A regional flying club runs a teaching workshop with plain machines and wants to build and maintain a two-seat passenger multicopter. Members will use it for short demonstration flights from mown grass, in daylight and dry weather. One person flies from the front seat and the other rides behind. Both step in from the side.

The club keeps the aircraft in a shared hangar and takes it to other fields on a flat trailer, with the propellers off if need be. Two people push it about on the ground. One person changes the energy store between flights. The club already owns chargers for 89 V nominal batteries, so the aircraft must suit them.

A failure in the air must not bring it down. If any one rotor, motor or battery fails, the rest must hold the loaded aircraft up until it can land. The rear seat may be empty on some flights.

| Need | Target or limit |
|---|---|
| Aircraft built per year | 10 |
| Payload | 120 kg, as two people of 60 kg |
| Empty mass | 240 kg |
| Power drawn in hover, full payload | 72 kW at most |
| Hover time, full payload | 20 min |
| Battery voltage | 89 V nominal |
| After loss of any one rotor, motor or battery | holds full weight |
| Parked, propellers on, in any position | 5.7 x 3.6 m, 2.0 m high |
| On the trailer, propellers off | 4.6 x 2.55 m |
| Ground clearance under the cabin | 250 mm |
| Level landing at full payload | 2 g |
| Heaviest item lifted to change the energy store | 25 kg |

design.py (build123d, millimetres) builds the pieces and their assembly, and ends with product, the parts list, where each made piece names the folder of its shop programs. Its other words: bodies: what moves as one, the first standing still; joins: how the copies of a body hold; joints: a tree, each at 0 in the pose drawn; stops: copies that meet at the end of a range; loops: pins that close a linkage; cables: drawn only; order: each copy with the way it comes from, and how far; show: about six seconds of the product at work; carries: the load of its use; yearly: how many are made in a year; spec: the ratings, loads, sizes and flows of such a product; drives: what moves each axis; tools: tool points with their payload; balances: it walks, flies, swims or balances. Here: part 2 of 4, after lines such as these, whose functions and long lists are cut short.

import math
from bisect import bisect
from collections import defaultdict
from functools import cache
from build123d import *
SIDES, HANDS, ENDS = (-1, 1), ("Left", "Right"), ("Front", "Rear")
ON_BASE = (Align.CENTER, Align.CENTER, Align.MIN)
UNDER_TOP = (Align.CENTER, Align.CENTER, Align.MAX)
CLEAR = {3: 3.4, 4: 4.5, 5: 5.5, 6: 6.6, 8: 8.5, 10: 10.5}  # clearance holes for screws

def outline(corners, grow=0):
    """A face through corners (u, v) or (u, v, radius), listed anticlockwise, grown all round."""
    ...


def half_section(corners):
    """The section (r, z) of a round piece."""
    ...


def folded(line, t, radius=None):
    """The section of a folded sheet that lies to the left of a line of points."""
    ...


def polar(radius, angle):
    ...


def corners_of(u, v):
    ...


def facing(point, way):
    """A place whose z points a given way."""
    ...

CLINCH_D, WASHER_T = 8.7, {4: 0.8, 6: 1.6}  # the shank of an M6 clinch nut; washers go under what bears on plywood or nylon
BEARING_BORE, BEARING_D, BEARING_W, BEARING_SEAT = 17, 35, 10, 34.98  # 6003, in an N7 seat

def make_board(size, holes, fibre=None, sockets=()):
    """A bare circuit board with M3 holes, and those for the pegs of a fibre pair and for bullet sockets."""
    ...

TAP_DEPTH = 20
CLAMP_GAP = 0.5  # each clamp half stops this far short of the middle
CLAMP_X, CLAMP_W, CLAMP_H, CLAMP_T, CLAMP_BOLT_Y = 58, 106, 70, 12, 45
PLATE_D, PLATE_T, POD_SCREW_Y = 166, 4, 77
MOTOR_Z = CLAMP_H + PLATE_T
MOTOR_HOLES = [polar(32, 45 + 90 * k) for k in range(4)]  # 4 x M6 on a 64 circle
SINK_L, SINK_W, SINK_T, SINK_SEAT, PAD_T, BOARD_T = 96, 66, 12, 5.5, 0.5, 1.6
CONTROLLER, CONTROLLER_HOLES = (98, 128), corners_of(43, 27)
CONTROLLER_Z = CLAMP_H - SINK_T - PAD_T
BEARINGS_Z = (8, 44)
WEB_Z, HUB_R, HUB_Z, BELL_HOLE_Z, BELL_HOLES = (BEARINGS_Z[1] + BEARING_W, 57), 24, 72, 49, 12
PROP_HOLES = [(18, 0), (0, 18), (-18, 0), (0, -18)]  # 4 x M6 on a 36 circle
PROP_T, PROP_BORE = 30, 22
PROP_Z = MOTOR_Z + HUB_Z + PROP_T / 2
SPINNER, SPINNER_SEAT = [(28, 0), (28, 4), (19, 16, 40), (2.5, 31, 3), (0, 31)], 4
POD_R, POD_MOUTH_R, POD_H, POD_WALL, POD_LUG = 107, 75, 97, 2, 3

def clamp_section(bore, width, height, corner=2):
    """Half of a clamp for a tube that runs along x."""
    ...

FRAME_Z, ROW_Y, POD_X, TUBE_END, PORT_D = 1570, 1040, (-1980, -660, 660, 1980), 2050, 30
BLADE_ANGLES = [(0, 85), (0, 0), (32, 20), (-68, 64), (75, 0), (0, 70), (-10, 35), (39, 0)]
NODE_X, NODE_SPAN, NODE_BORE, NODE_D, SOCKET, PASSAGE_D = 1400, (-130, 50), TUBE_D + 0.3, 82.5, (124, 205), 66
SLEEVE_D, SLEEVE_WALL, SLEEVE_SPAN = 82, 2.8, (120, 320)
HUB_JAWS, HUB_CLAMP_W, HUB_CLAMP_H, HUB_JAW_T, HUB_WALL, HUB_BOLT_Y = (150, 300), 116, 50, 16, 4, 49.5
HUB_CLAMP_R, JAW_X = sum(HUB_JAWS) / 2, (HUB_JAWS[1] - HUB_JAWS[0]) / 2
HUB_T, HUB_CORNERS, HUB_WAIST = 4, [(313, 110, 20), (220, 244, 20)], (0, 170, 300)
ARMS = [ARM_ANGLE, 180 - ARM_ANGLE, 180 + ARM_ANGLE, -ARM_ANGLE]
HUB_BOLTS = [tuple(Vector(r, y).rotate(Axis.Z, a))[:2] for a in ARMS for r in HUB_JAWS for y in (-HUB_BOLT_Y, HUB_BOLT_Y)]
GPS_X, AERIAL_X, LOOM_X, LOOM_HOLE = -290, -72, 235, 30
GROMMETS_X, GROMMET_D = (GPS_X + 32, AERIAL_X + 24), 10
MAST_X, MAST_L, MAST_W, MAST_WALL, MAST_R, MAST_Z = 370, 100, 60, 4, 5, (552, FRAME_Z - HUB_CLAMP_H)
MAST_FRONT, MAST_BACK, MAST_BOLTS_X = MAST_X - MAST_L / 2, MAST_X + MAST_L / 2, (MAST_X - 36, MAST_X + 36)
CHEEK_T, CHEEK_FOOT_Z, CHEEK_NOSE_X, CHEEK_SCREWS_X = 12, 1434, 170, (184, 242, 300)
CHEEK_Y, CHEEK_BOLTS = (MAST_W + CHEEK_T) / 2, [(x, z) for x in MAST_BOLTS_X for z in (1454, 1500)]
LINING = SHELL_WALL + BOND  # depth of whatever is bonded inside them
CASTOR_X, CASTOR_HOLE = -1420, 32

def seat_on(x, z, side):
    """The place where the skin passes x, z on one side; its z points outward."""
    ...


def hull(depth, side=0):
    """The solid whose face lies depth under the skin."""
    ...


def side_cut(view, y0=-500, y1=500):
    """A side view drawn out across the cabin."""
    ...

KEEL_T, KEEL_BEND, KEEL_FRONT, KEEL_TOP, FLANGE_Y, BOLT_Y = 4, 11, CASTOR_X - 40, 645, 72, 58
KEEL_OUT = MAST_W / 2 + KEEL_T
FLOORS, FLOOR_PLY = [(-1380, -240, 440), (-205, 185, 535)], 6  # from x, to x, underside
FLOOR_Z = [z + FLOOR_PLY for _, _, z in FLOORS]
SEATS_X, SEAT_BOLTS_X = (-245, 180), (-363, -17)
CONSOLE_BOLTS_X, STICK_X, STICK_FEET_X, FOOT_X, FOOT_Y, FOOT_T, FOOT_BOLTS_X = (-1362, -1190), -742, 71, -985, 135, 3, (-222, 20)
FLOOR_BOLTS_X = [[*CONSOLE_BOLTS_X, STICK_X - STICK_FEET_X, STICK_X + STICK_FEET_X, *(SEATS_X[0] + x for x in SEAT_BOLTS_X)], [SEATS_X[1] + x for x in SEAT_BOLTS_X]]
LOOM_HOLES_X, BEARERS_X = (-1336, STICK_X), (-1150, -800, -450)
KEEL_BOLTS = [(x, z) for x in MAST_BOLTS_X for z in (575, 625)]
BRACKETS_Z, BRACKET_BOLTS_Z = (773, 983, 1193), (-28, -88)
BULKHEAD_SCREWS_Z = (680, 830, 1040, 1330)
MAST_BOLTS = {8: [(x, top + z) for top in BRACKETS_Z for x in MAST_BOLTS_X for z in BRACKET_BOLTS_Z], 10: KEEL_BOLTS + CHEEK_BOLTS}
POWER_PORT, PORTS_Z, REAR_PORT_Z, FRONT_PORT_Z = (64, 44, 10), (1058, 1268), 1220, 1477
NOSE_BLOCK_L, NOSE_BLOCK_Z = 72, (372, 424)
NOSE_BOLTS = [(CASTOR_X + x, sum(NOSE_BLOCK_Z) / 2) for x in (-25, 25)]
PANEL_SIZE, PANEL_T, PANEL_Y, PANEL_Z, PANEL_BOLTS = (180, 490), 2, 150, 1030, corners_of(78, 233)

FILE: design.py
def make_floor(k):
    front, back, z = FLOORS[k]
    edge = [(x, round(seat_on(x, z, 1).position.Y) - 22, 20 if x in (front, back) else 500) for x in (front + (back - front) * n / (4, 1)[k] for n in range((5, 2)[k]))]
    with BuildPart() as floor:
        with BuildSketch(Plane.XY.offset(z)):
            add(outline([(x, -y, r) for x, y, r in edge] + edge[::-1]))
            with Locations([(x, side * BOLT_Y) for x in FLOOR_BOLTS_X[k] for side in SIDES] + [(FOOT_X + x, side * FOOT_Y) for x in FOOT_BOLTS_X for side in SIDES if k == 0]):
                Circle(CLEAR[6] / 2, mode=Mode.SUBTRACT)
            if k == 0:
                with Locations([(x, 0) for x in LOOM_HOLES_X]):
                    Circle(18, mode=Mode.SUBTRACT)
        extrude(amount=FLOOR_PLY)
    return floor.part


def make_bearer(k, side):
    """A rib that ties the front floor to a shell."""
    x, top = BEARERS_X[k], FLOORS[0][2]
    view = lambda inset: outline([(x - 15 + inset, 200), (x + 15 + inset, 200), (x + 15 + inset, top - inset), (x - 15 + inset, top - inset)])
    with BuildPart() as bearer:
        add(hull(LINING, side) & side_cut(view(0), side * (FLANGE_Y + 4), side * 500))
        add(hull(LINING + 3, side) & side_cut(view(3), side * (FLANGE_Y + 7), side * 500), mode=Mode.SUBTRACT)
    return bearer.part


# ---------------------------------------------------------------- Undercarriage; it and the keels are sized for a landing at 2 g
WHEEL_R, TYRE_W, RIM_R, HUB_W, WHEEL_Y = 110, 80, 51, 60, 845
BOW_D, BOW_WALL, BOW_Z, BOW_RAKE, BOW_FLAT, BOW_R, BOW_BEND, BOW_LEG = 45, 4, 520, 14, 170, 600, 62, 80
BOW = Pos(MAST_X, 0, BOW_Z) * Rot(0, -BOW_RAKE, 0)
BOW_KNEE = Vector(0, BOW_FLAT + BOW_R * math.sin(math.radians(BOW_BEND)), -BOW_R * (1 - math.cos(math.radians(BOW_BEND))))
BOW_WAY = Vector(0, *polar(1, -BOW_BEND))
BOW_END = BOW_KNEE + BOW_WAY * BOW_LEG
PLUG_IN, PLUG_OUT, PLUG_BOLT, AXLE_SEAT, AXLE_STUB = 60, 66, 30, 14, 32
AXLE_DOWN = ((BOW_Z - WHEEL_R) / math.cos(math.radians(BOW_RAKE)) + BOW_END.Z) / -BOW_WAY.Z  # from the tube's end to the axle
AXLE_Y = (BOW_END + BOW_WAY * AXLE_DOWN).Y + AXLE_SEAT
COLLAR_L = WHEEL_Y - HUB_W / 2 - AXLE_Y
SADDLE_T, SADDLE_L, CAP_H, CAP_BOLT_X = 20, 96, 32, 35
SADDLE_Y, PEG_SEAT = KEEL_OUT + SADDLE_T / 2, 47  # in each saddle the tip of a screw pegs the bow against turning
FORK_RAKE, FORK_T, FORK_IN, FORK_OUT, FORK_ARCH, FORK_ROUND, CROWN_Z, CROWN_W, CROWN_OFF = 15, 32, 56, 78, 136, 6, 290, 36, -3
FORK_L = (CROWN_Z - WHEEL_R) / math.cos(math.radians(FORK_RAKE))
STEM_D, STEM_STUB, STEM_NECK, BUSH_D, BUSH_FLANGE, NUT_THREAD = 25, 22, 30, 28, 1.5, 23
STEM_SHOULDERS = (NOSE_BLOCK_Z[0] - BUSH_FLANGE - CROWN_Z, NOSE_BLOCK_Z[1] + BUSH_FLANGE + 0.2 - CROWN_Z)
SPACER = (22, 18)


def make_bow():
    with BuildPart() as bow:
        with BuildLine(Plane.YZ) as path:
            Line((0, 0), (BOW_FLAT, 0))
            TangentArc((BOW_FLAT, 0), (BOW_KNEE.Y, BOW_KNEE.Z), tangent=(1, 0))
            Line((BOW_KNEE.Y, BOW_KNEE.Z), (BOW_END.Y, BOW_END.Z))
        with BuildSketch(Plane.XZ):
            Circle(BOW_D / 2)
            Circle(BOW_D / 2 - BOW_WALL, mode=Mode.SUBTRACT)
        sweep(path=path.line)
        with Locations(facing(BOW_END - BOW_WAY * PLUG_BOLT, (1, 0, 0))):
            Hole(CLEAR[8] / 2)
        with Locations(Rot(0, BOW_RAKE, 0) * Pos(0, SADDLE_Y, BOW_D / 2 + 1)):
            Hole(10.2 / 2, BOW_D / 4)
        mirror(about=Plane.XZ)
    return bow.part


def axle_seat():
    """Where the axle bears on the leg plug, whose z runs on from the tube's end."""
    return Pos(0, 0, AXLE_DOWN) * Rot(-BOW_BEND, 0, 0) * Pos(0, 0, AXLE_SEAT)


def make_leg_plug():
    r, spigot = BOW_D / 2, BOW_D / 2 - BOW_WALL - 0.15
    with BuildPart() as plug:
        revolve(half_section([(12, -PLUG_IN), (spigot - 1, -PLUG_IN), (spigot, 1 - PLUG_IN), (spigot, 0), (r, 0), (r, PLUG_OUT, 8), (0, PLUG_OUT), (0, -8), (12, -8)]), Axis.Z)
        with Locations(facing((0, 0, -PLUG_BOLT), (1, 0, 0))):
            Hole(CLEAR[8] / 2)
        with Locations(axle_seat()):
            Cylinder(15, 40, align=ON_BASE, mode=Mode.SUBTRACT)
            Hole(10)
    return plug.part


def stud(d, shoulder, end):
    """The outline of a threaded end, from its relief at a shoulder to its tip."""
    way, pitch = math.copysign(1, end - shoulder), {16: 2, 20: 2.5}[d]
    root = d / 2 - 0.75 * pitch
    return [(root, shoulder), (root, shoulder + way * 2 * pitch), (d / 2, shoulder + way * 2 * pitch), (d / 2, end - way * 1.5), (d / 2 - 1.5, end), (0, end)]


def make_main_axle():
    r, end = BEARING_BORE / 2 - 0.01, COLLAR_L + HUB_W - 0.5
    with BuildPart() as axle:
        revolve(half_section([*stud(20, 0, -AXLE_STUB)[::-1], (14, 0), (14, COLLAR_L - 3), (11, COLLAR_L), (r, COLLAR_L), (r, end), *stud(16, end, end + NUT_THREAD)]), Axis.Z)
        with Locations(facing((0, 0, COLLAR_L / 2), (1, 0, 0))):
            Hole(4)  # for a tommy bar
    return axle.part


def make_nose_axle():
    r, end = BEARING_BORE / 2 - 0.01, 1 - 2 * FORK_OUT
    with BuildPart() as axle:
        revolve(half_section([*stud(16, end, end - NUT_THREAD)[::-1], (r, end), (r, 0), (12, 0), (12, 7), (11, 8), (0, 8)]), Axis.Z)
        with Locations(facing((0, 0, 4), (1, 0, 0))):
            Hole(2)  # for a tommy bar
    return axle.part


def make_tyre():
    half = TYRE_W / 2
    with BuildPart() as tyre:
        revolve(half_section([(RIM_R, -28), (RIM_R + 8, -28), (RIM_R + 14, -half, 8), (WHEEL_R, -half, 32), (WHEEL_R, half, 32), (RIM_R + 14, half, 8), (RIM_R + 8, 28), (RIM_R, 28)]), Axis.Z)
    return tyre.part


def make_wheel_rim():
    seat, half = BEARING_SEAT / 2, HUB_W / 2
    side = [(15, half - BEARING_W), (seat, half - BEARING_W), (seat, half), (22, half), (24, 6), (46, 6), (49, 31), (RIM_R + 7, 31), (RIM_R + 7, 28), (RIM_R, 28)]
    with BuildPart() as rim:
        revolve(half_section([(r, -z) for r, z in side] + side[::-1]), Axis.Z)
    return rim.part


def make_saddle():
    with BuildPart() as saddle:
        with BuildSketch(Plane.XZ):
            add(outline([(-SADDLE_L / 2, CLAMP_GAP), (SADDLE_L / 2, CLAMP_GAP), (SADDLE_L / 2, KEEL_TOP - BOW_Z - 4, 8), (-SADDLE_L / 2, KEEL_TOP - BOW_Z - 4, 8)]))
            Circle(BOW_D / 2, mode=Mode.SUBTRACT)
            with Locations([(x - MAST_X, z - BOW_Z) for x, z in KEEL_BOLTS]):
                Circle(CLEAR[10] / 2, mode=Mode.SUBTRACT)
            with Locations((0, PEG_SEAT)):
                RectangleRounded(42, 60, 12, align=(Align.CENTER, Align.MIN), mode=Mode.SUBTRACT)
        extrude(amount=SADDLE_T / 2, both=True)
        with Locations((0, 0, PEG_SEAT)):
            Hole(5, PEG_SEAT)
        with Locations([facing((way * CAP_BOLT_X, 0, CLAMP_GAP), (0, 0, -1)) for way in SIDES]):
            Hole(5, TAP_DEPTH + 2)
    return saddle.part


def make_bow_cap():
    with BuildPart() as cap:
        extrude(clamp_section(BOW_D, SADDLE_L, CAP_H), SADDLE_T / 2, both=True)
        with Locations((0, -CAP_BOLT_X, CAP_H), (0, CAP_BOLT_X, CAP_H)):
            Hole(CLEAR[10] / 2)
    return cap.part


def crown_seat():
    """Where the stem bears on the fork, whose y runs up its legs from the axle."""
    return Pos(0, FORK_L, 0) * Rot(FORK_RAKE - 90, 0, 0) * Pos(0, CROWN_OFF, 0)


def fork_outline():
    top = FORK_ARCH + 26
    half = [(FORK_IN, FORK_ARCH, FORK_IN - 1), (FORK_IN, -22, 9), (FORK_OUT, -22, 9), (FORK_OUT, top, 48), (CROWN_W / 2, top, 10), (CROWN_W / 2, FORK_L + 12, 7)]
    return outline(half + [(-x, y, r) for x, y, r in half[::-1]])


def make_fork():
    with BuildPart() as fork:
        extrude(fork_outline(), FORK_T / 2, both=True)
        fillet(fork.faces().filter_by(Plane.XY).edges(), FORK_ROUND)
        with Locations(facing((0, 0, 0), (1, 0, 0))):
            Hole(BEARING_BORE / 2 + 0.05)
        with Locations(crown_seat()):
            Cylinder(25, 40, align=ON_BASE, mode=Mode.SUBTRACT)
            Hole(8, STEM_STUB + 7)
    return fork.part


def make_stem():
    r, (low, high) = STEM_D / 2 - 0.02, STEM_SHOULDERS
    with BuildPart() as stem:
        revolve(half_section([*stud(16, 0, -STEM_STUB)[::-1], (CROWN_W / 2, 0), (CROWN_W / 2, 4), (STEM_NECK / 2, 40), (STEM_NECK / 2, low), (r, low), (r, high), *stud(16, high, high + NUT_THREAD + 3)]), Axis.Z)
        with Locations(facing((0, 0, 20), (1, 0, 0))):
            Hole(4)  # for a tommy bar
    return stem.part


def make_nose_block():
    with BuildPart() as block:
        Box(NOSE_BLOCK_L, MAST_W, NOSE_BLOCK_Z[1] - NOSE_BLOCK_Z[0])
        Hole(BUSH_D / 2)
        with Locations([facing((x - CASTOR_X, 0, 0), (0, 1, 0)) for x, _ in NOSE_BOLTS]):
            Hole(CLEAR[8] / 2)
    return block.part


def make_bush():
    with BuildPart() as bush:
        revolve(half_section([(STEM_D / 2 + 0.02, -15), (BUSH_D / 2, -15), (BUSH_D / 2, 0), (17.5, 0), (17.5, BUSH_FLANGE), (STEM_D / 2 + 0.02, BUSH_FLANGE)]), Axis.Z)
    return bush.part


# ---------------------------------------------------------------- Seats, console and controls
SEAT_T, SEAT_W, SEAT_L, SEAT_LIP, BACK_H, BACK_LEAN = 2, 370, 380, 50, 540, 13
BACK = Rot(0, BACK_LEAN - 90, 0)  # x runs up the seat's back, z forward
CUSHION_W, BACK_CUSHION, SEAT_CUSHION = SEAT_W - 6, (500, 48, 36), (316, 64, 112)  # length, and thickness at each end
BELT_W, BELT_T, LAP_BOLT, SHOULDER_Y, SHOULDER_BOLT = 44, 2, (-135, 92), 60, BACK_H - 50
DASH = Plane((-960, 0, 818), x_dir=(0, 1, 0), z_dir=(math.cos(math.radians(23)), 0, math.sin(math.radians(23)))).location
DASH_SIZE, DASH_T, CHIN = (540, 250), 4, (135, -192)
SCREEN_SIZE, SCREENS_Y, VESA = (238, 190, 20), 129, corners_of(37.5, 37.5)  # VESA 75
DASH_BOLTS, HOOD_SCREWS, SWITCHES, SWITCH_D = [(side * BOLT_Y, v) for side in SIDES for v in (-142, -176)], corners_of(261, 60), [(0, -158), (-98, -158)], 22
HOOD_WALL, HOOD_MOUTH, HOOD_END, HOOD_L, HOOD_RISE, HOOD_HOLE = 2, (504, 212, 40), (240, 90, 30), 320, 42, 25
CONSOLE_T, STICK_BOX, STICK_FLANGE, STICK_HOLES, STICK_PIVOT, STICK_SWING = 4, (112, 132, 120), 78, corners_of(32, 32), 12, 15
STICK_FOOT, STICK_TWIST = 6, 20


def on_back(up, forward=0):
    """A point (x, z) of a seat, measured along its back."""
    point = (BACK * Pos(up, 0, forward)).position
    return point.X, point.Z


def make_seat():
    with BuildPart() as seat:
        extrude(Plane.XZ * folded([(-SEAT_L, SEAT_LIP), (-SEAT_L, 0), (0, 0), on_back(BACK_H)], SEAT_T, 4), SEAT_W / 2, both=True)
        with BuildSketch():
            with Locations([(x, side * BOLT_Y) for x in SEAT_BOLTS_X for side in SIDES]):
                Circle(CLEAR[6] / 2)
            with Locations((-SEAT_L / 2, 0)):
                with GridLocations(0, 115, 1, 3):
                    SlotOverall(240, 80)  # lightening holes
        extrude(amount=SEAT_T, mode=Mode.SUBTRACT)
        with Locations([BACK * Pos(SHOULDER_BOLT, side * SHOULDER_Y, 10) for side in SIDES]):
            Hole(CLEAR[6] / 2, 20)
    return seat.part


def make_seat_side():
    with BuildPart() as side:
        with BuildSketch():
            add(outline([(-SEAT_L, 0, 4 + SEAT_T), (0, 0, 4 + SEAT_T), on_back(BACK_H), (*on_back(BACK_H, 46), 35), (*on_back(300, 95), 300), (-160, 115, 90), (-SEAT_L, 70, 20)]))
            with Locations(LAP_BOLT):
                Circle(CLEAR[6] / 2, mode=Mode.SUBTRACT)
        extrude(amount=SEAT_T)
    return side.part


def make_cushion(length, first, last):
    """It lies on z = 0 from x = 0 on, with two pleats along it."""
    with BuildPart() as cushion:
        with BuildSketch():
            with Locations((length / 2, 0)):
                RectangleRounded(length, CUSHION_W, 36)
        extrude(amount=max(first, last) + 5, taper=4)
        top = Plane((0, 0, first), x_dir=(length, 0, last - first), z_dir=(first - last, 0, length))
        split(bisect_by=top, keep=Keep.BOTTOM)
        fillet(cushion.faces().filter_by(top).sort_by(Axis.Z)[-1].edges(), 20)
        with Locations([top.location * Pos(length / 2, side * 90, 5) * Rot(0, 90, 0) for side in SIDES]):
            Cylinder(12, length + 40, mode=Mode.SUBTRACT)
    return cushion.part


def make_harness():
    half, lap_z, clear = SEAT_W / 2 + SEAT_T, 96, BACK_CUSHION[1] + SEAT_T + 3
    lap = [(-half, LAP_BOLT[1] - 14), (-half, 160), (30 - half, 160), (-90, lap_z)]
    with BuildPart() as harness:
        extrude(Plane.YZ.offset(LAP_BOLT[0]) * folded(lap + [(-y, z) for y, z in lap[::-1]], BELT_T), BELT_W / 2, both=True)
        with Locations((LAP_BOLT[0], 0, lap_z + 1)):
            Cylinder(32, 16, align=ON_BASE)
        shoulder = folded([(LAP_BOLT[0], lap_z + 1), (-95, lap_z + 1), on_back(200, clear), on_back(BACK_H + 3, clear), on_back(BACK_H + 3), on_back(SHOULDER_BOLT - 14)], BELT_T)
        for side in SIDES:
            extrude(Plane.XZ.offset(side * SHOULDER_Y) * shoulder, BELT_W / 2, both=True)
        with Locations(facing((LAP_BOLT[0], 0, LAP_BOLT[1]), (0, 1, 0))):
            with Locations((0, 0, half + 10), (0, 0, 10 - half)):
                Hole(CLEAR[6] / 2, 20)
        with Locations([BACK * Pos(SHOULDER_BOLT, side * SHOULDER_Y, 10) for side in SIDES]):
            Hole(CLEAR[6] / 2, 20)
    return harness.part


def make_console_cheek(side):
    floor, inner, bend, on_dash = FLOOR_Z[0], MAST_W / 2, KEEL_BEND + CONSOLE_T, lambda v, w: tuple((DASH * Pos(0, v, w)).position)[::2]
    front, back, low, high = CONSOLE_BOLTS_X[0] - 16, CONSOLE_BOLTS_X[1] + 16, CHIN[1] + 4, -130
    with BuildPart() as cheek:
        extrude(Plane.XZ.offset(-inner) * outline([(front, floor + bend), (back, floor + bend), (back, floor + 32, 10), (front + 84, 520, 60), (front + 84, 640, 70), on_dash(low, -bend - 14),
                                                   on_dash(low, -bend), on_dash(high, -bend), on_dash(high, -bend - 14), (front, 678, 60)]), CONSOLE_T, (0, 1, 0))
        extrude(Plane.YZ.offset(front) * folded([(inner, floor + bend + 5), (inner, floor), (FLANGE_Y, floor)], CONSOLE_T, KEEL_BEND), back - front, (1, 0, 0))
        extrude(DASH * (Plane.XZ.offset(-high) * folded([(FLANGE_Y, 0), (inner, 0), (inner, -bend - 5)], CONSOLE_T, KEEL_BEND)), high - low, Plane(DASH).y_dir * -1)
        with Locations([Pos(x, BOLT_Y, floor + 5) for x in CONSOLE_BOLTS_X] + [DASH * Pos(u, v, 3) for u, v in DASH_BOLTS[2:]]):
            Hole(CLEAR[6] / 2, 8)
        if side < 0:
            mirror(about=Plane.XZ, mode=Mode.REPLACE)
    return cheek.part


def make_dash():
    w, h = DASH_SIZE[0] / 2, DASH_SIZE[1] / 2
    half = [(CHIN[0] - 15, CHIN[1], 20), (CHIN[0] + 15, -h, 20), (w, -h, 10), (w, h, 10)]
    with BuildPart() as dash:
        with BuildSketch():
            add(outline(half + [(-x, y, r) for x, y, r in half[::-1]]))
            screens = [(side * SCREENS_Y, 0) for side in SIDES]
            for holes, d in ((DASH_BOLTS, CLEAR[6]), (HOOD_SCREWS, 4), (SWITCHES, SWITCH_D + 0.3), (screens, 50), ([(x + u, v) for x, _ in screens for u, v in VESA], CLEAR[4])):
                with Locations(holes):
                    Circle(d / 2, mode=Mode.SUBTRACT)
        extrude(amount=DASH_T)
    return dash.part


def hood_body(grow):
    """The hood stands on its mouth; it is placed with its y downward."""
    with BuildPart() as body:
        for (w, h, r), z, y in ((HOOD_MOUTH, 0, 0), (HOOD_END, HOOD_L + grow, -HOOD_RISE)):
            with BuildSketch(Plane.XY.offset(z)):
                with Locations((0, y)):
                    RectangleRounded(w + 2 * grow * (1.08 if z == 0 else 0.68), h + 2 * grow * (1 if z == 0 else 0.85), r + grow)
        loft()
        fillet(body.faces().sort_by(Axis.Z)[-1].edges(), 12 + grow)
    return body.part


def make_hood():
    with BuildPart() as hood:
        with BuildSketch():
            Rectangle(DASH_SIZE[0] - 6, DASH_SIZE[1] - 8)
            with Locations(HOOD_SCREWS):
                Circle(CLEAR[4] / 2, mode=Mode.SUBTRACT)
        extrude(amount=HOOD_WALL)
        add(hood_body(HOOD_WALL))
        add(hood_body(0), mode=Mode.SUBTRACT)
        with Locations((0, -HOOD_RISE, HOOD_L + 5)):
            Hole(HOOD_HOLE / 2, 10)
    return hood.part


def make_screen():
    with BuildPart() as screen:
        with BuildSketch():
            RectangleRounded(*SCREEN_SIZE[:2], 8)
        extrude(amount=SCREEN_SIZE[2])
        with Locations((0, 0, SCREEN_SIZE[2])):
            Box(SCREEN_SIZE[0] - 22, SCREEN_SIZE[1] - 24, 2, mode=Mode.SUBTRACT)
        with Locations(VESA):
            Cylinder(2, 8, align=ON_BASE, mode=Mode.SUBTRACT)
    return screen.part


def make_switch(mushroom):
    """A switch for a 22 mm panel hole."""
    head = [(10, 5), (10, 14), (20, 14), (20, 26, 8), (0, 28)] if mushroom else [(12, 9), (0, 9)]
    with BuildPart() as switch:
        revolve(half_section([(0, -42), (10, -42), (10, -16), (SWITCH_D / 2, -16), (SWITCH_D / 2, 0), (14.5, 0), (14.5, 5), *head]), Axis.Z)
        if not mushroom:
            Box(2.5, 20, 32, align=ON_BASE)
    return switch.part


def make_stick_box():
    length, width, high = STICK_BOX
    with BuildPart() as box:
        with BuildSketch():
            RectangleRounded(2 * STICK_FEET_X + 22, 2 * BOLT_Y + 22, 12)
        extrude(amount=STICK_FOOT)
        with BuildSketch():
            RectangleRounded(length, width, 18)
        extrude(amount=high, taper=3)
        fillet(box.faces().sort_by(Axis.Z)[-1].edges(), 8)
        with BuildSketch():
            RectangleRounded(length - 6, width - 6, 15)
        extrude(amount=high - 10, taper=3, mode=Mode.SUBTRACT)
        Hole(31)
        with Locations(corners_of(STICK_FEET_X, BOLT_Y)):
            Hole(CLEAR[6] / 2)
        with Locations(STICK_HOLES):
            Hole(1.7)
    return box.part


def make_joystick_base():
    gate = lambda z: (z - STICK_PIVOT) * math.tan(math.radians(STICK_SWING)) + 7 / math.cos(math.radians(STICK_SWING))
    with BuildPart() as base:
        with BuildSketch():
            RectangleRounded(STICK_FLANGE, STICK_FLANGE, 7)
            with Locations(STICK_HOLES):
                Circle(CLEAR[4] / 2, mode=Mode.SUBTRACT)
        extrude(amount=4)
        revolve(half_section([(0, -55), (30, -55), (30, 4), (20, 34), (gate(34), 34), (gate(STICK_PIVOT), STICK_PIVOT), (0, STICK_PIVOT)]), Axis.Z)
        with Locations((0, 0, STICK_PIVOT)):
            Sphere(15.05, mode=Mode.SUBTRACT)
    return base.part


def make_joystick_grip():
    with BuildPart() as grip:
        Sphere(15)
        Cylinder(7, 52, align=ON_BASE)
        for x, z, a, b in ((0, 48, 26, 22), (0, 66, 18, 15), (-6, 110, 22, 17), (-22, 150, 20, 16), (-40, 176, 32, 22), (-46, 194, 22, 16)):
            with BuildSketch(Plane.XY.offset(z)):
                with Locations((x, 0)):
                    Ellipse(a, b)
        loft()
    return grip.part


def make_foot_rest():
    with BuildPart() as rest:
        rear = [polar(150, 125), (0, 0), (FOOT_BOLTS_X[1] + 13, 0)]
        extrude(Plane.XZ * folded([(sum(FOOT_BOLTS_X) - x, z) for x, z in rear[::-1]] + rear, FOOT_T), 45, both=True)
        with Locations([(x, 0, FOOT_T) for x in FOOT_BOLTS_X]):
            Hole(CLEAR[6] / 2, FOOT_T)
    return rest.part


# ---------------------------------------------------------------- Packs, switchgear and avionics in the tail
PACK, PACK_X, PACK_Y, CASE_T, END_T, PACK_SCREW, PIN_Z, SOCKET_Z, SOCKET_SIZE = (360, 178, 200), 635, 126, 1.2, 16, (171, 50), 18, 62, (56, 30)
# A pack slides in from behind onto a pin and a plug in its tray's lip; a gate with a second pin shuts it in
PIN_D, PIN_L, PLUG_NOSE, PLUG_L, PLUG_FEET = 10, 14, (44, 18, 12), 26, 38
BRACKET_T, BRACKET_END, TRAY_T, TRAY_LIP, TRAY_BOLTS = 3, 815, 2, 90, [(x, side * 13) for x in (480, 750) for side in SIDES]
PACK_FRONT, PACK_BACK, GATE_T, GATE_LEG, GATE_Y = PACK_X - PACK[0] / 2, PACK_X + PACK[0] / 2, 3, 32, 165
GATE_SCREWS = [(PACK_BACK + 20, side * y) for y in (50, 148) for side in SIDES]
CHANNELS_Y, CONTACTOR_AT, FUSES_Y, CONVERTER_AT = (-165, 45), (0, 42), 125, (0, -195)
CONTACTOR_H, CONTACTOR_FEET, CONTACTOR_STUD, FUSE_BLOCK, FUSE_FEET, FUSE_STUD_Y, FUSE_STUD_Z, LINK_T, CONVERTER_FEET = 58, 68.3 / 2, 26.7 / 2, (130, 64, 34), 72, -20, 34, 3, 58
UNIT_FOOT, FUSE_STUDS_X, FUSE_PITCH = 5, (-44, 0, 44), 30  # the middle stud is plus, the outer ones are on the return bar
PANEL_STUDS = [(side * u, y + v) for y in CHANNELS_Y for side in SIDES for u, v in ((CONTACTOR_FEET, CONTACTOR_AT[1]), (FUSE_FEET, FUSES_Y))] + [(side * CONVERTER_FEET, CONVERTER_AT[1]) for side in SIDES]
SHELF_X, SHELF_Y, SHELF_T = (440, 790), 160, 2
# Bought units on the shelf: x, y, length, width, height
UNITS = {"Flight computer": (530, -95, 150, 110, 38), "Modem": (612, 118, 80, 55, 22), "ADS-B receiver": (700, 122, 60, 45, 18), "Backup battery": (705, -120, 105, 36, 26)}
SUPPLY_AT, SUPPLY_BOARD, SUPPLY_HOLES, STANDOFF_D, STANDOFF_H = (505, 105), (110, 80), corners_of(50, 35), 4.2, 8
SUPPLY_PORTS = [(11 * k - 38.5, y) for y in (32, -32) for k in range(8)] + [(-49, -4)]  # converters, battery, stop button, coils; the outputs; the key
RAFT_X, RAFT, RAFT_T, BOBBINS, BOBBIN = 700, 150, 1.5, corners_of(68, 68), 15
STABILISER, STABILISER_HOLES, STABILISERS_AT = (60, 60), corners_of(25.5, 25.5), corners_of(32, 32)
STABILISER_PLUG, STABILISER_FIBRE = (-12, -24), (0, 19)


def make_bracket(side):
    """One of a pair that reaches back from the mast; z = 0 is its top."""
    out, bend = MAST_W / 2 + BRACKET_T, 2 * BRACKET_T
    with BuildPart() as bracket:
        with BuildSketch(Plane.XZ.offset(-out)):
            add(outline([(MAST_FRONT + 2, -104, 6), (MAST_BACK + 20, -104, 30), (BRACKET_END, -30, 6), (BRACKET_END, -bend), (MAST_FRONT + 2, -bend, 6)]))
            with Locations([(x, z) for x in MAST_BOLTS_X for z in BRACKET_BOLTS_Z]):
                Circle(CLEAR[8] / 2, mode=Mode.SUBTRACT)
        extrude(amount=BRACKET_T)
        extrude(Plane.YZ.offset(MAST_BACK + 4) * folded([(out, -2 * bend), (out, 0), (1, 0)], BRACKET_T), BRACKET_END - MAST_BACK - 4, (1, 0, 0))
        with Locations([(x, y, 0) for x, y in TRAY_BOLTS if y > 0]):
            Hole(CLEAR[6] / 2)
        if side < 0:
            mirror(about=Plane.XZ, mode=Mode.REPLACE)
    return bracket.part


def make_tray():
    front, half = PACK_FRONT - TRAY_T, PACK_Y + PACK[1] / 2 - 10
    with BuildPart() as tray:
        extrude(Plane.XZ * folded([(front, TRAY_LIP), (front, 0), (PACK_BACK, 0)], TRAY_T), half, both=True)
        extrude(outline([(PACK_BACK, -half), (PACK_BACK + GATE_LEG, -GATE_Y, 10), (PACK_BACK + GATE_LEG, GATE_Y, 10), (PACK_BACK, half)]), TRAY_T, (0, 0, 1))
        with BuildSketch(Plane.YZ.offset(front)):
            with Locations([(side * PACK_Y, TRAY_T + PIN_Z) for side in SIDES]):
                Circle(CLEAR[6] / 2)
            with Locations([(side * PACK_Y, TRAY_T + SOCKET_Z) for side in SIDES]):
                RectangleRounded(PLUG_NOSE[0] + 4, PLUG_NOSE[1] + 4, 3)
                with Locations((-PLUG_FEET, 0), (PLUG_FEET, 0)):
                    Circle(5 / 2)
        extrude(amount=TRAY_T, mode=Mode.SUBTRACT)
        with BuildSketch():
            for holes, d in ((TRAY_BOLTS, CLEAR[6]), (GATE_SCREWS, CLINCH_D)):
                with Locations(holes):
                    Circle(d / 2)
            with Locations((PACK_X, -PACK_Y), (PACK_X, PACK_Y)):
                with GridLocations(160, 0, 2, 1):
                    RectangleRounded(120, 100, 25)
        extrude(amount=TRAY_T, mode=Mode.SUBTRACT)
    return tray.part


def make_gate():
    with BuildPart() as gate:
        extrude(Plane.XZ * folded([(PACK_BACK, GATE_LEG), (PACK_BACK, 0), (PACK_BACK + GATE_LEG, 0)], GATE_T), GATE_Y, both=True)
        with Locations([Pos(x, y, GATE_T) for x, y in GATE_SCREWS] + [facing((PACK_BACK + GATE_T, side * PACK_Y, PIN_Z), (1, 0, 0)) for side in SIDES]):
            Hole(CLEAR[6] / 2, GATE_T)
    return gate.part


def make_guide_pin():
    r = PIN_D / 2
    with BuildPart() as pin:
        revolve(half_section([(3, 0), (r, 0), (r, PIN_L - 3), (r - 1.2, PIN_L), (3, PIN_L)]), Axis.Z)
    return pin.part


def make_pack_plug():
    """Its nose points down through the tray's lip."""
    width, height, reach = PLUG_NOSE
    with BuildPart() as plug:
        extrude(footed(PLUG_FEET, 16), UNIT_FOOT)
        Box(*SOCKET_SIZE, PLUG_L, align=ON_BASE)
        Box(width, height, TRAY_T + reach, align=UNDER_TOP)
    return plug.part


def make_pack_case():
    """The lower half; the upper one is the same."""
    half, high = PACK[1] / 2, PACK[2] / 2 - 0.2
    with BuildPart() as case:
        extrude(Plane.YZ * folded([(-half, high), (-half, 0), (half, 0), (half, high)], CASE_T), PACK[0] / 2 - 2, both=True)
        with Locations([facing((way * PACK_SCREW[0], 0, PACK_SCREW[1]), (0, 1, 0)) for way in SIDES]):
            Hole(1.9)
    return case.part


def make_pack_end():
    """It lies on its outer face; y is up in the pack."""
    w, h = PACK[1] - 2 * CASE_T, PACK[2] - 2 * CASE_T - 0.2
    with BuildPart() as end:
        with BuildSketch():
            with Locations((0, PACK[2] / 2)):
                RectangleRounded(w, h, 2)
        extrude(amount=END_T)
        chamfer(end.faces().sort_by(Axis.Z)[0].edges(), 1)
        with BuildSketch(Plane.XY.offset(2.5)):
            with Locations((0, PACK[2] / 2)):
                RectangleRounded(w - 6, h - 6, 3)
                with GridLocations(0, PACK[2] - 2 * PACK_SCREW[1], 1, 2):
                    Rectangle(w, 3, mode=Mode.SUBTRACT)
                    with GridLocations(w - 16, 0, 2, 1):
                        Rectangle(16, 10, mode=Mode.SUBTRACT)
            with Locations((0, 0)):
                Rectangle(20, 2 * PACK_SCREW[1], mode=Mode.SUBTRACT)
            with Locations((0, SOCKET_Z)):
                Rectangle(SOCKET_SIZE[0] + 7, SOCKET_SIZE[1] + 7, mode=Mode.SUBTRACT)
        extrude(amount=END_T, mode=Mode.SUBTRACT)
        with Locations((0, SOCKET_Z)):
            Box(SOCKET_SIZE[0] + 1, SOCKET_SIZE[1] + 1, 3 * END_T, mode=Mode.SUBTRACT)  # for the socket at one end, for air at the other
        with Locations((0, PIN_Z)):
            Hole(PIN_D / 2 + 0.4)
        with Locations([facing((side * w / 2, y, PACK[0] / 2 - PACK_SCREW[0]), (side, 0, 0)) for side in SIDES for y in (PACK_SCREW[1], PACK[2] - PACK_SCREW[1])]):
            Hole(1.4, 20)
    return end.part


def make_cell_module():
    with BuildPart() as module:
        with Locations((0, 0, CASE_T)):
            Box(PACK[0] - 2 * END_T - 0.4, PACK[1] - 5, PACK[2] - 4, align=ON_BASE)
        with Locations(Plane((-PACK[0] / 2, 0, SOCKET_Z), x_dir=(0, 1, 0), z_dir=(1, 0, 0))):
            Box(*SOCKET_SIZE, END_T + 1, align=ON_BASE)
            Box(PLUG_NOSE[0] + 0.4, PLUG_NOSE[1] + 0.4, PLUG_NOSE[2] + 1, align=ON_BASE, mode=Mode.SUBTRACT)
    return module.part


def make_power_panel():
    with BuildPart() as board:
        with BuildSketch():
            RectangleRounded(*PANEL_SIZE, 10)
            for holes, d in ((PANEL_BOLTS, CLEAR[6]), (PANEL_STUDS, 5)):
                with Locations(holes):
                    Circle(d / 2, mode=Mode.SUBTRACT)
        extrude(amount=PANEL_T)
    return board.part


def footed(feet, width):
    """The base of a unit that two M5 studs hold."""
    with BuildSketch() as base:
        SlotOverall(2 * feet + width, width)
        with Locations((-feet, 0), (feet, 0)):
            Circle(CLEAR[5] / 2, mode=Mode.SUBTRACT)
    return base.sketch


def make_contactor():
    with BuildPart() as contactor:
        extrude(footed(CONTACTOR_FEET, 16), UNIT_FOOT)
        Cylinder(29, CONTACTOR_H, align=ON_BASE)
        with Locations((0, -CONTACTOR_STUD, CONTACTOR_H), (0, CONTACTOR_STUD, CONTACTOR_H)):
            Cylinder(4, 15, align=ON_BASE)
        with Locations((0, -CONTACTOR_STUD, CONTACTOR_H)):
            Cylinder(9, LINK_T, align=ON_BASE)  # the lug of the pack's lead
    return contactor.part


def make_fuse_block():
    with BuildPart() as block:
        extrude(footed(FUSE_FEET, 16), UNIT_FOOT)
        Box(*FUSE_BLOCK, align=ON_BASE)
        with Locations((0, 14, FUSE_BLOCK[2])):
            with GridLocations(FUSE_PITCH, 0, 4, 1):
                Box(14, 30, 6, align=ON_BASE)
        with Locations([(x, FUSE_STUD_Y, FUSE_STUD_Z) for x in FUSE_STUDS_X]):
            Cylinder(4, 15, align=ON_BASE)
        with Locations([(x, FUSE_STUD_Y, FUSE_STUD_Z) for x in FUSE_STUDS_X[::2]]):
            Cylinder(9, LINK_T, align=ON_BASE)  # the lugs of the return leads
    return block.part


def make_link():
    """The copper bar from a contactor to its fuses."""
    first, last = CONTACTOR_AT[1] + CONTACTOR_STUD, FUSES_Y + FUSE_STUD_Y
    middle = (first + last) / 2
    with BuildPart() as link:
        extrude(Plane.YZ * folded([(first - 12, CONTACTOR_H), (middle - 3, CONTACTOR_H), (middle + 3, FUSE_STUD_Z), (last + 12, FUSE_STUD_Z)], LINK_T), 15, both=True)
        with Locations((0, first), (0, last)):
            Cylinder(CLEAR[8] / 2, 200, mode=Mode.SUBTRACT)
    return link.part


def make_converter():
    with BuildPart() as converter:
        extrude(footed(CONVERTER_FEET, 16), UNIT_FOOT)
        Box(100, 48, 28, align=ON_BASE)
        with Locations((0, 0, 28)):
            with GridLocations(10, 0, 9, 1):
                Box(6, 48, 10, mode=Mode.SUBTRACT)
    return converter.part


def unit_screws(length):
    return [(way * (length / 2 - 12), 0) for way in SIDES]


def make_unit(name):
    _, _, length, width, high = UNITS[name]
    with BuildPart() as unit:
        with BuildSketch():
            RectangleRounded(length, width, 4)
        extrude(amount=high)
        with Locations(unit_screws(length)):
            Cylinder(2, 8, align=ON_BASE, mode=Mode.SUBTRACT)
    return unit.part


def make_shelf():
    screws = [(x + u, y) for x, y, length, _, _ in UNITS.values() for u, _ in unit_screws(length)] + [(RAFT_X + u, v) for u, v in BOBBINS]
    with BuildPart() as shelf:
        with BuildSketch():
            add(outline([(SHELF_X[0], -SHELF_Y, 10), (SHELF_X[1], -SHELF_Y, 30), (SHELF_X[1], SHELF_Y, 30), (SHELF_X[0], SHELF_Y, 10)]))
            for holes, d in ((TRAY_BOLTS, CLEAR[6]), (screws, CLEAR[4]), ([Vector(SUPPLY_AT) + Vector(hole) for hole in SUPPLY_HOLES], STANDOFF_D)):
                with Locations(holes):
                    Circle(d / 2, mode=Mode.SUBTRACT)
        extrude(amount=SHELF_T)
    return shelf.part


def make_raft():
    """The damped plate under the four stabilisers."""
    with BuildPart() as raft:
        with BuildSketch():
            RectangleRounded(RAFT, RAFT, 7)
            for holes, d in ((BOBBINS, CLEAR[4]), ([Vector(at) + Vector(hole) for at in STABILISERS_AT for hole in STABILISER_HOLES], STANDOFF_D)):
                with Locations(holes):
                    Circle(d / 2, mode=Mode.SUBTRACT)
        extrude(amount=RAFT_T)
    return raft.part


def make_stabiliser():
    return make_board(STABILISER, STABILISER_HOLES, STABILISER_FIBRE)


def make_supply_board():
    return make_board(SUPPLY_BOARD, SUPPLY_HOLES)


# ---------------------------------------------------------------- Where each copy goes, in the order of assembly
PLACES, BODIES, JOINS, JOINTS, LOOPS, DRIVES, ORDER = defaultdict(list), {"airframe": []}, [], [], [], [], []
UP, DOWN, FORE, AFT, LEFT, RIGHT = (0, 0, 1), (0, 0, -1), (-1, 0, 0), (1, 0, 0), (0, -1, 0), (0, 1, 0)
OVERTURNED = Rot(180, 0, 0)


def listed(vector, places=3):
    return [round(v, places) + 0.0 for v in Vector(vector)]


def point_in(place, *point):
    return (place * Pos(*point)).position


def way_in(place, way=UP):
    return listed(point_in(place, *way) - place.position, 6)


def fit(name, *places, body=None):
    """Notes the places of further copies of a piece, and gives their names."""
    PLACES[name] += places
    names = [f"{name}-{k + 1}" for k in range(len(PLACES[name]) - len(places), len(PLACES[name]))]
    if body:
        BODIES.setdefault(body, []).extend(names)
    return names


def put(steps, name, places, travel, way=UP, body=None, **joins):
    """Adds copies that come from their own direction `way`, and joins them to others: glue=[...], press=[...]."""
    places = places if isinstance(places, list) else [places]
    names, batches = fit(name, *places, body=body), defaultdict(list)
    for copy, place in zip(names, places):
        batches[tuple(way_in(place, way))].append(copy)
        JOINS.extend([copy, other, kind] for kind, others in joins.items() for other in others)
    steps.extend({"put": batch, "from": list(way), "travel": travel} for way, batch in batches.items())
    return names


def put_group(steps, name, its_steps, way, travel):
    steps.extend([{"group": name, "steps": its_steps}, {"put": ["@" + name], "from": listed(way, 6), "travel": travel}])


def put_bolts(steps, screw, nut, places, grip):
    """Screws through a grip, with a lock nut on each."""
    put(steps, screw, places, grip + 25)
    put(steps, nut, [place * Pos(0, 0, -grip) * OVERTURNED for place in places], 25)


def put_bearing(steps, place, way, seat, inner_body=None, outer_body=None):
    """Presses a 6003 into its seat, and gives the name of its inner ring."""
    inner, outer = fit("Bearing inner ring", place, body=inner_body), fit("Bearing outer ring", place, body=outer_body)
    JOINS.append([*outer, *seat, "press"])
    steps.append({"put": inner + outer, "from": way_in(place, way), "travel": 40})
    return inner


def hinge(name, on, moves, place, **words):
    JOINTS.append({"name": name, "type": "hinge", "on": on, "moves": moves, "at": listed(place.position), "axis": way_in(place), **words})


PODS = [Pos(x, side * ROW_Y, FRAME_Z) for side in SIDES for x in POD_X]
# Each rotor: its name, the place of its drive, where its blades point, and its hand. Partners and neighbours turn against each other
ROTORS = [(f"{level} {'left' if k < 4 else 'right'} {k % 4 + 1}", pod * turn, BLADE_ANGLES[k][low], (-1) ** (k + k // 4 + low))
          for k, pod in enumerate(PODS) for low, (level, turn) in enumerate((("upper", Rot(0, 0, 0)), ("lower", OVERTURNED)))]
RATED_NM, PEAK_NM, TOP_RPM = 16, 23, 3600  # hover takes 14 N m at 3050 rpm; at top speed an upper rotor takes 21 N m and lifts 450 N, a lower one 255 N


def turning(drive, angle):
    """The place of a motor's rotor, turned to its blades' angle."""
    return drive * Pos(0, 0, MOTOR_Z) * Rot(0, 0, angle * way_in(drive)[2])


def build_drive(name, drive, angle):
    """One motor on its plate, with its controller."""
    foot, spun, body, steps, bell_steps = drive * Pos(0, 0, MOTOR_Z), turning(drive, angle), "rotor " + name, [], []
    base = put(steps, "Motor base", foot, 80)
    rings = put_bearing(steps, foot * Pos(0, 0, BEARINGS_Z[0]), DOWN, base, inner_body=body)
    put(steps, "Ring spacer", foot * Pos(0, 0, BEARINGS_Z[0] + BEARING_W), 50, body=body)
    rings += put_bearing(steps, foot * Pos(0, 0, BEARINGS_Z[1]), UP, base, inner_body=body)
    stator = put(steps, "Stator", foot, 60, glue=base)
    bell = put(bell_steps, "Bell", spun, 60, body=body)
    put(bell_steps, "Motor shaft", spun, 90, body=body, press=bell + rings)
    band = put(bell_steps, "Magnet band", spun, 60, DOWN, body=body, glue=bell)
    put_group(steps, "bell " + name, bell_steps, way_in(foot), 70)
    put(steps, "Shaft nut", spun * Pos(0, 0, BEARINGS_Z[0]) * OVERTURNED, 25, body=body)
    put(steps, "Motor plate", drive * Pos(0, 0, CLAMP_H), 20, DOWN)
    put(steps, "Heat sink", drive * Pos(0, 0, CLAMP_H - SINK_T), 20, DOWN)
    put(steps, "Screw M6x20", [drive * Pos(x, y, CLAMP_H - SINK_SEAT) * OVERTURNED for x, y in MOTOR_HOLES], 40)
    board = drive * Pos(0, 0, CONTROLLER_Z) * OVERTURNED
    put(steps, "Thermal pad", drive * Pos(0, 0, CONTROLLER_Z), 20, DOWN)
    put(steps, "Controller", board, 20)
    put(steps, "Screw M3x10", [board * Pos(x, y, BOARD_T) for x, y in CONTROLLER_HOLES], 20)
    hinge(name, "airframe", body, Pos(foot.position))
    DRIVES.append({"joint": name, "by": stator + band, "rated": RATED_NM, "peak": PEAK_NM, "speed": 6 * TOP_RPM})
    return steps

def build_rotor_frame():
    steps, hub, lid = [], Pos(0, 0, FRAME_Z), []
    clamps = [hub * Rot(0, 0, a) * Pos(HUB_CLAMP_R, 0, 0) for a in ARMS]
    cheek_screws = lambda way: [facing((x, side * CHEEK_Y, FRAME_Z + way * (HUB_CLAMP_H + HUB_T)), (0, 0, way)) for x in CHEEK_SCREWS_X for side in SIDES]
    put(steps, "Hub plate", hub * Pos(0, 0, -HUB_CLAMP_H - HUB_T), 20)
    put(steps, "Hub grommet", hub * Pos(LOOM_X, 0, -HUB_CLAMP_H), 20)
    put(steps, "Mast cheek", [Pos(0, side * CHEEK_Y, 0) for side in SIDES], 120)
    put(steps, "Screw M6x20", cheek_screws(-1), 40)
    put(steps, "Hub clamp", [at * OVERTURNED for at in clamps], 120, DOWN)
    for side in SIDES:
        row, its = hub * Pos(0, side * ROW_Y, 0) * Rot(90 - 90 * side, 0, 0), []
        tube = put(its, "Long tube", row, 100)
        for end, turn in ((1, Rot(0, 0, 0)), (-1, Rot(0, 180, 0))):
            node = put(its, "Node", row * turn * Pos(NODE_X, 0, 0), 850, AFT, glue=tube)
            angle = ARMS[((1, 1), (-1, 1), (-1, -1), (1, -1)).index((end, side))]
            root = hub * Rot(0, 0, angle) * Pos(SLEEVE_SPAN[0], 0, 0) * Rot(0, 90, 0)
            arm_steps = []
            arm = put(arm_steps, "Arm", root, 100, glue=node)
            put(arm_steps, "Root sleeve", root, 210, DOWN, glue=arm)
            put(arm_steps, "Arm bush", root, 20, DOWN, press=arm)
            put_group(its, f"arm {ARMS.index(angle) + 1}", arm_steps, way_in(root, DOWN), 100)
        put(its, "Tube grommet", [row * Pos(x, 0, 0) * Rot(90 * way, 0, 0) for x in POD_X for way in SIDES], 20)
        put_group(steps, "left row" if side < 0 else "right row", its, UP, 120)
    put(steps, "Hub clamp", clamps, 80)
    put(lid, "Hub plate", hub * Pos(0, 0, HUB_CLAMP_H), 20)
    put(lid, "Grommet", [hub * Pos(x, 0, HUB_CLAMP_H) for x in GROMMETS_X], 20)
    put(lid, "GPS aerial", hub * Pos(GPS_X, 0, HUB_CLAMP_H + HUB_T), 20)
    put(lid, "Whip aerial", hub * Pos(AERIAL_X, 0, HUB_CLAMP_H + HUB_T), 20)
    put(lid, "Screw M6x16", [hub * Pos(x, 0, HUB_CLAMP_H) * OVERTURNED for x in (GPS_X, AERIAL_X)], 30)
    put_group(steps, "hub lid", lid, UP, 40)
    put(steps, "Screw M6x20", cheek_screws(1), 40)
    put_bolts(steps, "Screw M8x120", "Nut M8", [hub * Pos(x, y, HUB_CLAMP_H + HUB_T) for x, y in HUB_BOLTS], 2 * (HUB_CLAMP_H + HUB_T))
    for name, drive, angle, _ in ROTORS:
        put(steps, "Motor clamp", [drive * Pos(x, 0, 0) for x in (-CLAMP_X, CLAMP_X)], 60)
        put_group(steps, "drive " + name, build_drive(name, drive, angle), way_in(drive), 60)
    for screw, y in (("Screw M6x20", -CLAMP_BOLT_Y), ("Screw M6x90", CLAMP_BOLT_Y)):
        put(steps, screw, [drive * Pos(x, y, MOTOR_Z) for _, drive, _, _ in ROTORS for x in (-CLAMP_X, CLAMP_X)], 170)
    for half in (Rot(0, 0, 0), OVERTURNED):
        for name, ends in (("Pod half", False), ("End pod half", True)):
            put(steps, name, [pod * Rot(0, 180 * (pod.position.X == POD_X[-1]), 0) * half for pod in PODS if ends == (abs(pod.position.X) == POD_X[-1])], 120, RIGHT)
    put(steps, "Button screw M4x8", [drive * Pos(0, side * POD_SCREW_Y, MOTOR_Z + POD_LUG) for _, drive, _, _ in ROTORS for side in SIDES], 70)
    return steps


def fit_propellers():
    for name, drive, angle, hand in ROTORS:
        top, body = turning(drive, angle) * Pos(0, 0, HUB_Z + PROP_T), "rotor " + name
        put(ORDER, "Propeller CCW" if hand > 0 else "Propeller CW", Pos(point_in(drive, 0, 0, PROP_Z)) * Rot(0, 0, angle), 40, way_in(drive), body=body)
        put(ORDER, "Spinner", top, 20, body=body)
        put(ORDER, "Screw M6x50", [top * Pos(x, y, SPINNER_SEAT) for x, y in PROP_HOLES], 80, body=body)


def across(points, y):
    """Places for screws that come from the right side."""
    return [facing((x, y, z), RIGHT) for x, z in points]


def build_wheel(steps, name, centre):
    """A wheel with its bearings; its axis is the z of centre."""
    rim, tyre = fit("Wheel rim", centre, body=name), fit("Tyre", centre, body=name)
    steps.append({"put": rim + tyre})
    carrier = "castor" if name == "nose wheel" else None
    put_bearing(steps, centre * Pos(0, 0, -HUB_W / 2), DOWN, rim, carrier, name)
    put(steps, "Wheel spacer", centre * Pos(0, 0, BEARING_W - HUB_W / 2), 70, body=carrier)
    put_bearing(steps, centre * Pos(0, 0, HUB_W / 2 - BEARING_W), UP, rim, carrier, name)
    hinge(name, carrier or "airframe", name, centre)
    return steps


def fit_structure():
    put(ORDER, "Mast", Pos(), 100)
    for d, bolts in MAST_BOLTS.items():
        put(ORDER, f"Crush sleeve M{d}", across(bolts, -MAST_W / 2), 80)
    put(ORDER, "Mast grommet", [facing((MAST_BACK, 0, REAR_PORT_Z), AFT), facing((MAST_FRONT, 0, FRONT_PORT_Z), FORE)], 20)
    put(ORDER, "Port edging", [Pos(MAST_X, side * MAST_W / 2, z) * Rot(-90 * side, 0, 0) for z in PORTS_Z for side in SIDES], 20)
    for side, hand in zip(SIDES, HANDS):
        steps = []
        keel = put(steps, f"{hand} keel", Pos(), 20)
        put(steps, "Clinch nut M6", [Pos(x, side * BOLT_Y, z - KEEL_T) * OVERTURNED for (_, _, z), bolts in zip(FLOORS, FLOOR_BOLTS_X) for x in bolts], 15, press=keel)
        put_group(ORDER, f"{hand.lower()} keel", steps, (0, side, 0), 60)
        put(ORDER, "Saddle", Pos(MAST_X, side * SADDLE_Y, BOW_Z), 60, (0, side, 0))
        ORDER.append({"put": fit("Screw M10x30", Pos(MAST_X, side * SADDLE_Y, BOW_Z + PEG_SEAT)), "path": [[0, 0, 35], [0, side * 60, 0]]})
    put_bolts(ORDER, "Screw M10x120", "Nut M10", across(KEEL_BOLTS, KEEL_OUT + SADDLE_T), 2 * (KEEL_OUT + SADDLE_T))
    steps, middle = [], Pos(CASTOR_X, 0, sum(NOSE_BLOCK_Z) / 2)
    block = put(steps, "Nose block", middle, 60)
    put(steps, "Castor bush", [Pos(CASTOR_X, 0, NOSE_BLOCK_Z[1]), Pos(CASTOR_X, 0, NOSE_BLOCK_Z[0]) * OVERTURNED], 25, press=block)
    put_group(ORDER, "castor bearing", steps, UP, 80)
    put_bolts(ORDER, "Screw M8x80", "Nut M8", across(NOSE_BOLTS, KEEL_OUT), 2 * KEEL_OUT)
    steps = []
    bow = put(steps, "Bow", BOW, 100)
    for side, hand in zip(SIDES, HANDS):
        plug = BOW * Rot(0, 0, 90 - 90 * side) * Plane(BOW_END, x_dir=(-1, 0, 0), z_dir=BOW_WAY).location
        seat = plug * axle_seat()
        foot = put(steps, "Leg plug", plug, 80, glue=bow)
        put_bolts(steps, "Screw M8x60", "Nut M8", [plug * Pos(BOW_D / 2, 0, -PLUG_BOLT) * Rot(0, 90, 0)], BOW_D)
        put(steps, "Main axle", seat, 50, glue=foot)
        name = f"{hand.lower()} wheel"
        put_group(steps, name, build_wheel([], name, seat * Pos(0, 0, COLLAR_L + HUB_W / 2)), way_in(seat), 110)
        put(steps, "Nut M16", seat * Pos(0, 0, COLLAR_L + HUB_W), 40)
    put_group(ORDER, "main gear", steps, DOWN, 100)
    caps = [Pos(MAST_X, side * SADDLE_Y, BOW_Z) * Rot(180, 0, 90) for side in SIDES]
    put(ORDER, "Bow cap", caps, 50)
    put(ORDER, "Screw M10x50", [cap * Pos(0, way * CAP_BOLT_X, CAP_H) for cap in caps for way in SIDES], 70)


def fit_castor():
    steps, crown = [], Pos(CASTOR_X, 0, CROWN_Z)
    fork = crown * crown_seat().inverse()
    axle = fork * Rot(0, 90, 0)
    its = put(steps, "Nose fork", fork, 60, body="castor")
    put(steps, "Castor stem", crown, 40, body="castor", glue=its)
    wheel = build_wheel([], "nose wheel", axle)
    put(wheel, "Fork spacer", [axle * turn * Pos(0, 0, HUB_W / 2) for turn in (Rot(0, 0, 0), OVERTURNED)], 30, body="castor")
    put_group(steps, "nose wheel", wheel, way_in(fork, LEFT), 160)
    put(steps, "Nose axle", axle * Pos(0, 0, FORK_OUT), 200, body="castor")
    put(steps, "Nut M16", axle * Pos(0, 0, -FORK_OUT) * OVERTURNED, 40, body="castor")
    put_group(ORDER, "castor", steps, DOWN, 130)
    put(ORDER, "Washer M16", crown * Pos(0, 0, STEM_SHOULDERS[1]), 40, body="castor")
    put(ORDER, "Nut M16", crown * Pos(0, 0, STEM_SHOULDERS[1] + 3), 40, body="castor")
    JOINTS.insert(0, {"name": "castor", "type": "hinge", "on": "airframe", "moves": "castor", "at": listed(crown.position), "axis": list(UP)})


def panel_place(side):
    return Plane((MAST_FRONT, side * PANEL_Y, PANEL_Z), x_dir=RIGHT, z_dir=AFT).location


def pack_place(level, side):
    return Pos(PACK_X, side * PACK_Y, BRACKETS_Z[level] + TRAY_T)


SHELLS = [f"{hand} shell-1" for hand in HANDS]
SHELF = Pos(0, 0, BRACKETS_Z[-1] + SHELF_T)
RAFT_PLACE = SHELF * Pos(RAFT_X, 0, BOBBIN)


def build_pack(pack):
    steps, ends = [], [pack * Plane((way * PACK[0] / 2, 0, 0), x_dir=(0, -way, 0), z_dir=(-way, 0, 0)).location for way in SIDES]
    case = put(steps, "Pack case", pack, 20)
    put(steps, "Cell module", pack, 120, glue=case)
    put(steps, "Pack end", ends, 50, DOWN)
    put(steps, "Pack case", pack * Pos(0, 0, PACK[2]) * OVERTURNED, 120, DOWN)
    put(steps, "Tapping screw 3.5x13", [pack * facing((x, y, z), (0, y, 0)) for x, y in corners_of(PACK_SCREW[0], PACK[1] / 2) for z in (PACK_SCREW[1], PACK[2] - PACK_SCREW[1])], 25)
    return steps


def fit_board(steps, name, place, holes, plate, thickness):
    """A circuit board on four clinched stand-offs; place is the plate's underside."""
    put(steps, "Stand-off", [place * Pos(*hole) for hole in holes], 15, DOWN, press=plate)
    put(steps, name, place * Pos(0, 0, STANDOFF_H), 20)
    put(steps, "Screw M3x6", [place * Pos(*hole, STANDOFF_H + BOARD_T) for hole in holes], 15)


def fit_electrics():
    for z in BRACKETS_Z:
        for side, hand in zip(SIDES, HANDS):
            put(ORDER, f"{hand} bracket", Pos(0, 0, z), 40, (0, side, 0))
        put_bolts(ORDER, "Screw M8x80", "Nut M8", across([(x, z + v) for x in MAST_BOLTS_X for v in BRACKET_BOLTS_Z], MAST_W / 2 + BRACKET_T), MAST_W + 2 * BRACKET_T)
    wall = []
    put(wall, "Bulkhead", Pos(), 20, FORE)
    for side, hand in zip(SIDES, HANDS):
        steps, board = [], panel_place(side)
        top = board * Pos(0, 0, PANEL_T)
        panel = put(steps, "Power panel", board, 20)
        put(steps, "Stud M5x16", [board * Pos(*at) for at in PANEL_STUDS], 25, DOWN, press=panel)
        units = [("Converter", top * Pos(*CONVERTER_AT), CONVERTER_FEET)]
        for y in CHANNELS_Y:
            units += [("Contactor", top * Pos(0, y + CONTACTOR_AT[1]), CONTACTOR_FEET), ("Fuse block", top * Pos(0, y + FUSES_Y), FUSE_FEET)]
        for name, place, _ in units:
            put(steps, name, place, 20)
        put(steps, "Nut M5", [place * Pos(way * feet, 0, UNIT_FOOT) for _, place, feet in units for way in SIDES], 80)
        put(steps, "Link", [top * Pos(0, y) for y in CHANNELS_Y], 60)
        studs = [(0, CONTACTOR_AT[1] + way * CONTACTOR_STUD, CONTACTOR_H) for way in SIDES] + [(u, FUSES_Y + FUSE_STUD_Y, FUSE_STUD_Z) for u in FUSE_STUDS_X]
        put(steps, "Nut M8", [top * Pos(u, y + v, z + LINK_T) for y in CHANNELS_Y for u, v, z in studs], 50)
        put_group(wall, f"{hand.lower()} switchgear", steps, AFT, 40)
        seats = [board * Pos(u, v, -FLOOR_PLY) * OVERTURNED for u, v in PANEL_BOLTS]
        put(wall, "Washer M6", seats, 15)
        put_bolts(wall, "Button screw M6x20", "Nut M6", [seat * Pos(0, 0, WASHER_T[6]) for seat in seats], WASHER_T[6] + FLOOR_PLY + PANEL_T)
    ORDER.extend([{"group": "bulkhead", "steps": wall}, {"put": ["@bulkhead"], "path": [[-100, 0, 0], [0, 0, 300]]}])
    seats = [facing((MAST_FRONT - FLOOR_PLY, 0, z), FORE) for z in BULKHEAD_SCREWS_Z]
    put(ORDER, "Washer M4", seats, 15)
    put(ORDER, "Button screw M4x12", [seat * Pos(0, 0, WASHER_T[4]) for seat in seats], 30)


def build_shelf():
    steps, raft_steps, under_shelf = [], [], SHELF * Pos(0, 0, -SHELF_T)
    shelf = put(steps, "Shelf", under_shelf, 20)
    fit_board(steps, "Supply board", under_shelf * Pos(*SUPPLY_AT), SUPPLY_HOLES, shelf, SHELF_T)
    for name, (x, y, length, _, _) in UNITS.items():
        put(steps, name, SHELF * Pos(x, y), 20)
        put(steps, "Button screw M4x8", [under_shelf * Pos(x + u, y) * OVERTURNED for u, _ in unit_screws(length)], 20)
    put(steps, "Bobbin", [SHELF * Pos(RAFT_X + u, v) for u, v in BOBBINS], 20)
    put(steps, "Button screw M4x8", [under_shelf * Pos(RAFT_X + u, v) * OVERTURNED for u, v in BOBBINS], 20)
    return steps


def put_pins(steps, places, thickness):
    """Guide pins, each screwed on from the far side of a sheet."""
    put(steps, "Guide pin", places, 20)
    put(steps, "Button screw M6x12", [place * Pos(0, 0, -thickness) * OVERTURNED for place in places], 25)


def plug_place(level, side):
    return pack_place(level, side) * Plane((-PACK[0] / 2 - TRAY_T, 0, SOCKET_Z), x_dir=RIGHT, z_dir=FORE).location


def build_tray(level):
    steps, z, plugs = [], BRACKETS_Z[level], [plug_place(level, side) for side in SIDES]
    tray = put(steps, "Tray", Pos(0, 0, z), 20)
    put(steps, "Clinch nut M6", [Pos(x, y, z) * OVERTURNED for x, y in GATE_SCREWS], 15, press=tray)
    put(steps, "Stud M5x16", [plug * Pos(way * PLUG_FEET, 0, -TRAY_T) for plug in plugs for way in SIDES], 25, DOWN, press=tray)
    put(steps, "Pack plug", plugs, 30)
    put(steps, "Nut M5", [plug * Pos(way * PLUG_FEET, 0, UNIT_FOOT) for plug in plugs for way in SIDES], 40)
    put_pins(steps, [pack_place(level, side) * facing((-PACK[0] / 2, 0, PIN_Z), AFT) for side in SIDES], TRAY_T)
    return steps


def fit_rack():
    for level, z in enumerate(BRACKETS_Z):
        if level < 2:
            put_group(ORDER, f"tray {level + 1}", build_tray(level), AFT, 450)
        else:
            put_group(ORDER, "avionics", build_shelf(), UP, 60)
        put_bolts(ORDER, "Button screw M6x16", "Nut M6", [Pos(x, y, z + TRAY_T) for x, y in TRAY_BOLTS], TRAY_T + BRACKET_T)
    steps = []
    raft = put(steps, "Raft", RAFT_PLACE, 20)
    for at in STABILISERS_AT:
        fit_board(steps, "Stabiliser", RAFT_PLACE * Pos(*at), STABILISER_HOLES, raft, RAFT_T)
    put_group(ORDER, "stabilisers", steps, UP, 50)
    put(ORDER, "Button screw M4x8", [RAFT_PLACE * Pos(u, v, RAFT_T) for u, v in BOBBINS], 30)


def fit_packs():
    """With the cowls off, this is also how they are changed."""
    for level, z in enumerate(BRACKETS_Z[:2]):
        for side, hand in zip(SIDES, HANDS):
            put_group(ORDER, f"{hand.lower()} pack {level + 1}", build_pack(pack_place(level, side)), AFT, 420)
        steps, gate = [], Pos(0, 0, z + TRAY_T)
        put(steps, "Gate", gate, 20)
        put_pins(steps, [gate * facing((PACK_BACK, side * PACK_Y, PIN_Z), FORE) for side in SIDES], GATE_T)
        put_group(ORDER, f"gate {level + 1}", steps, AFT, 60)
        put(ORDER, "Button screw M6x10", [gate * Pos(x, y, GATE_T) for x, y in GATE_SCREWS], 25)


def floor_bolts(xs, k, thickness, screw="Button screw M6x20"):
    """Screws through a foot and a floor, into the clinch nuts of the keels."""
    put(ORDER, screw, [Pos(x, side * BOLT_Y, FLOOR_Z[k] + thickness) for x in xs for side in SIDES], 40)
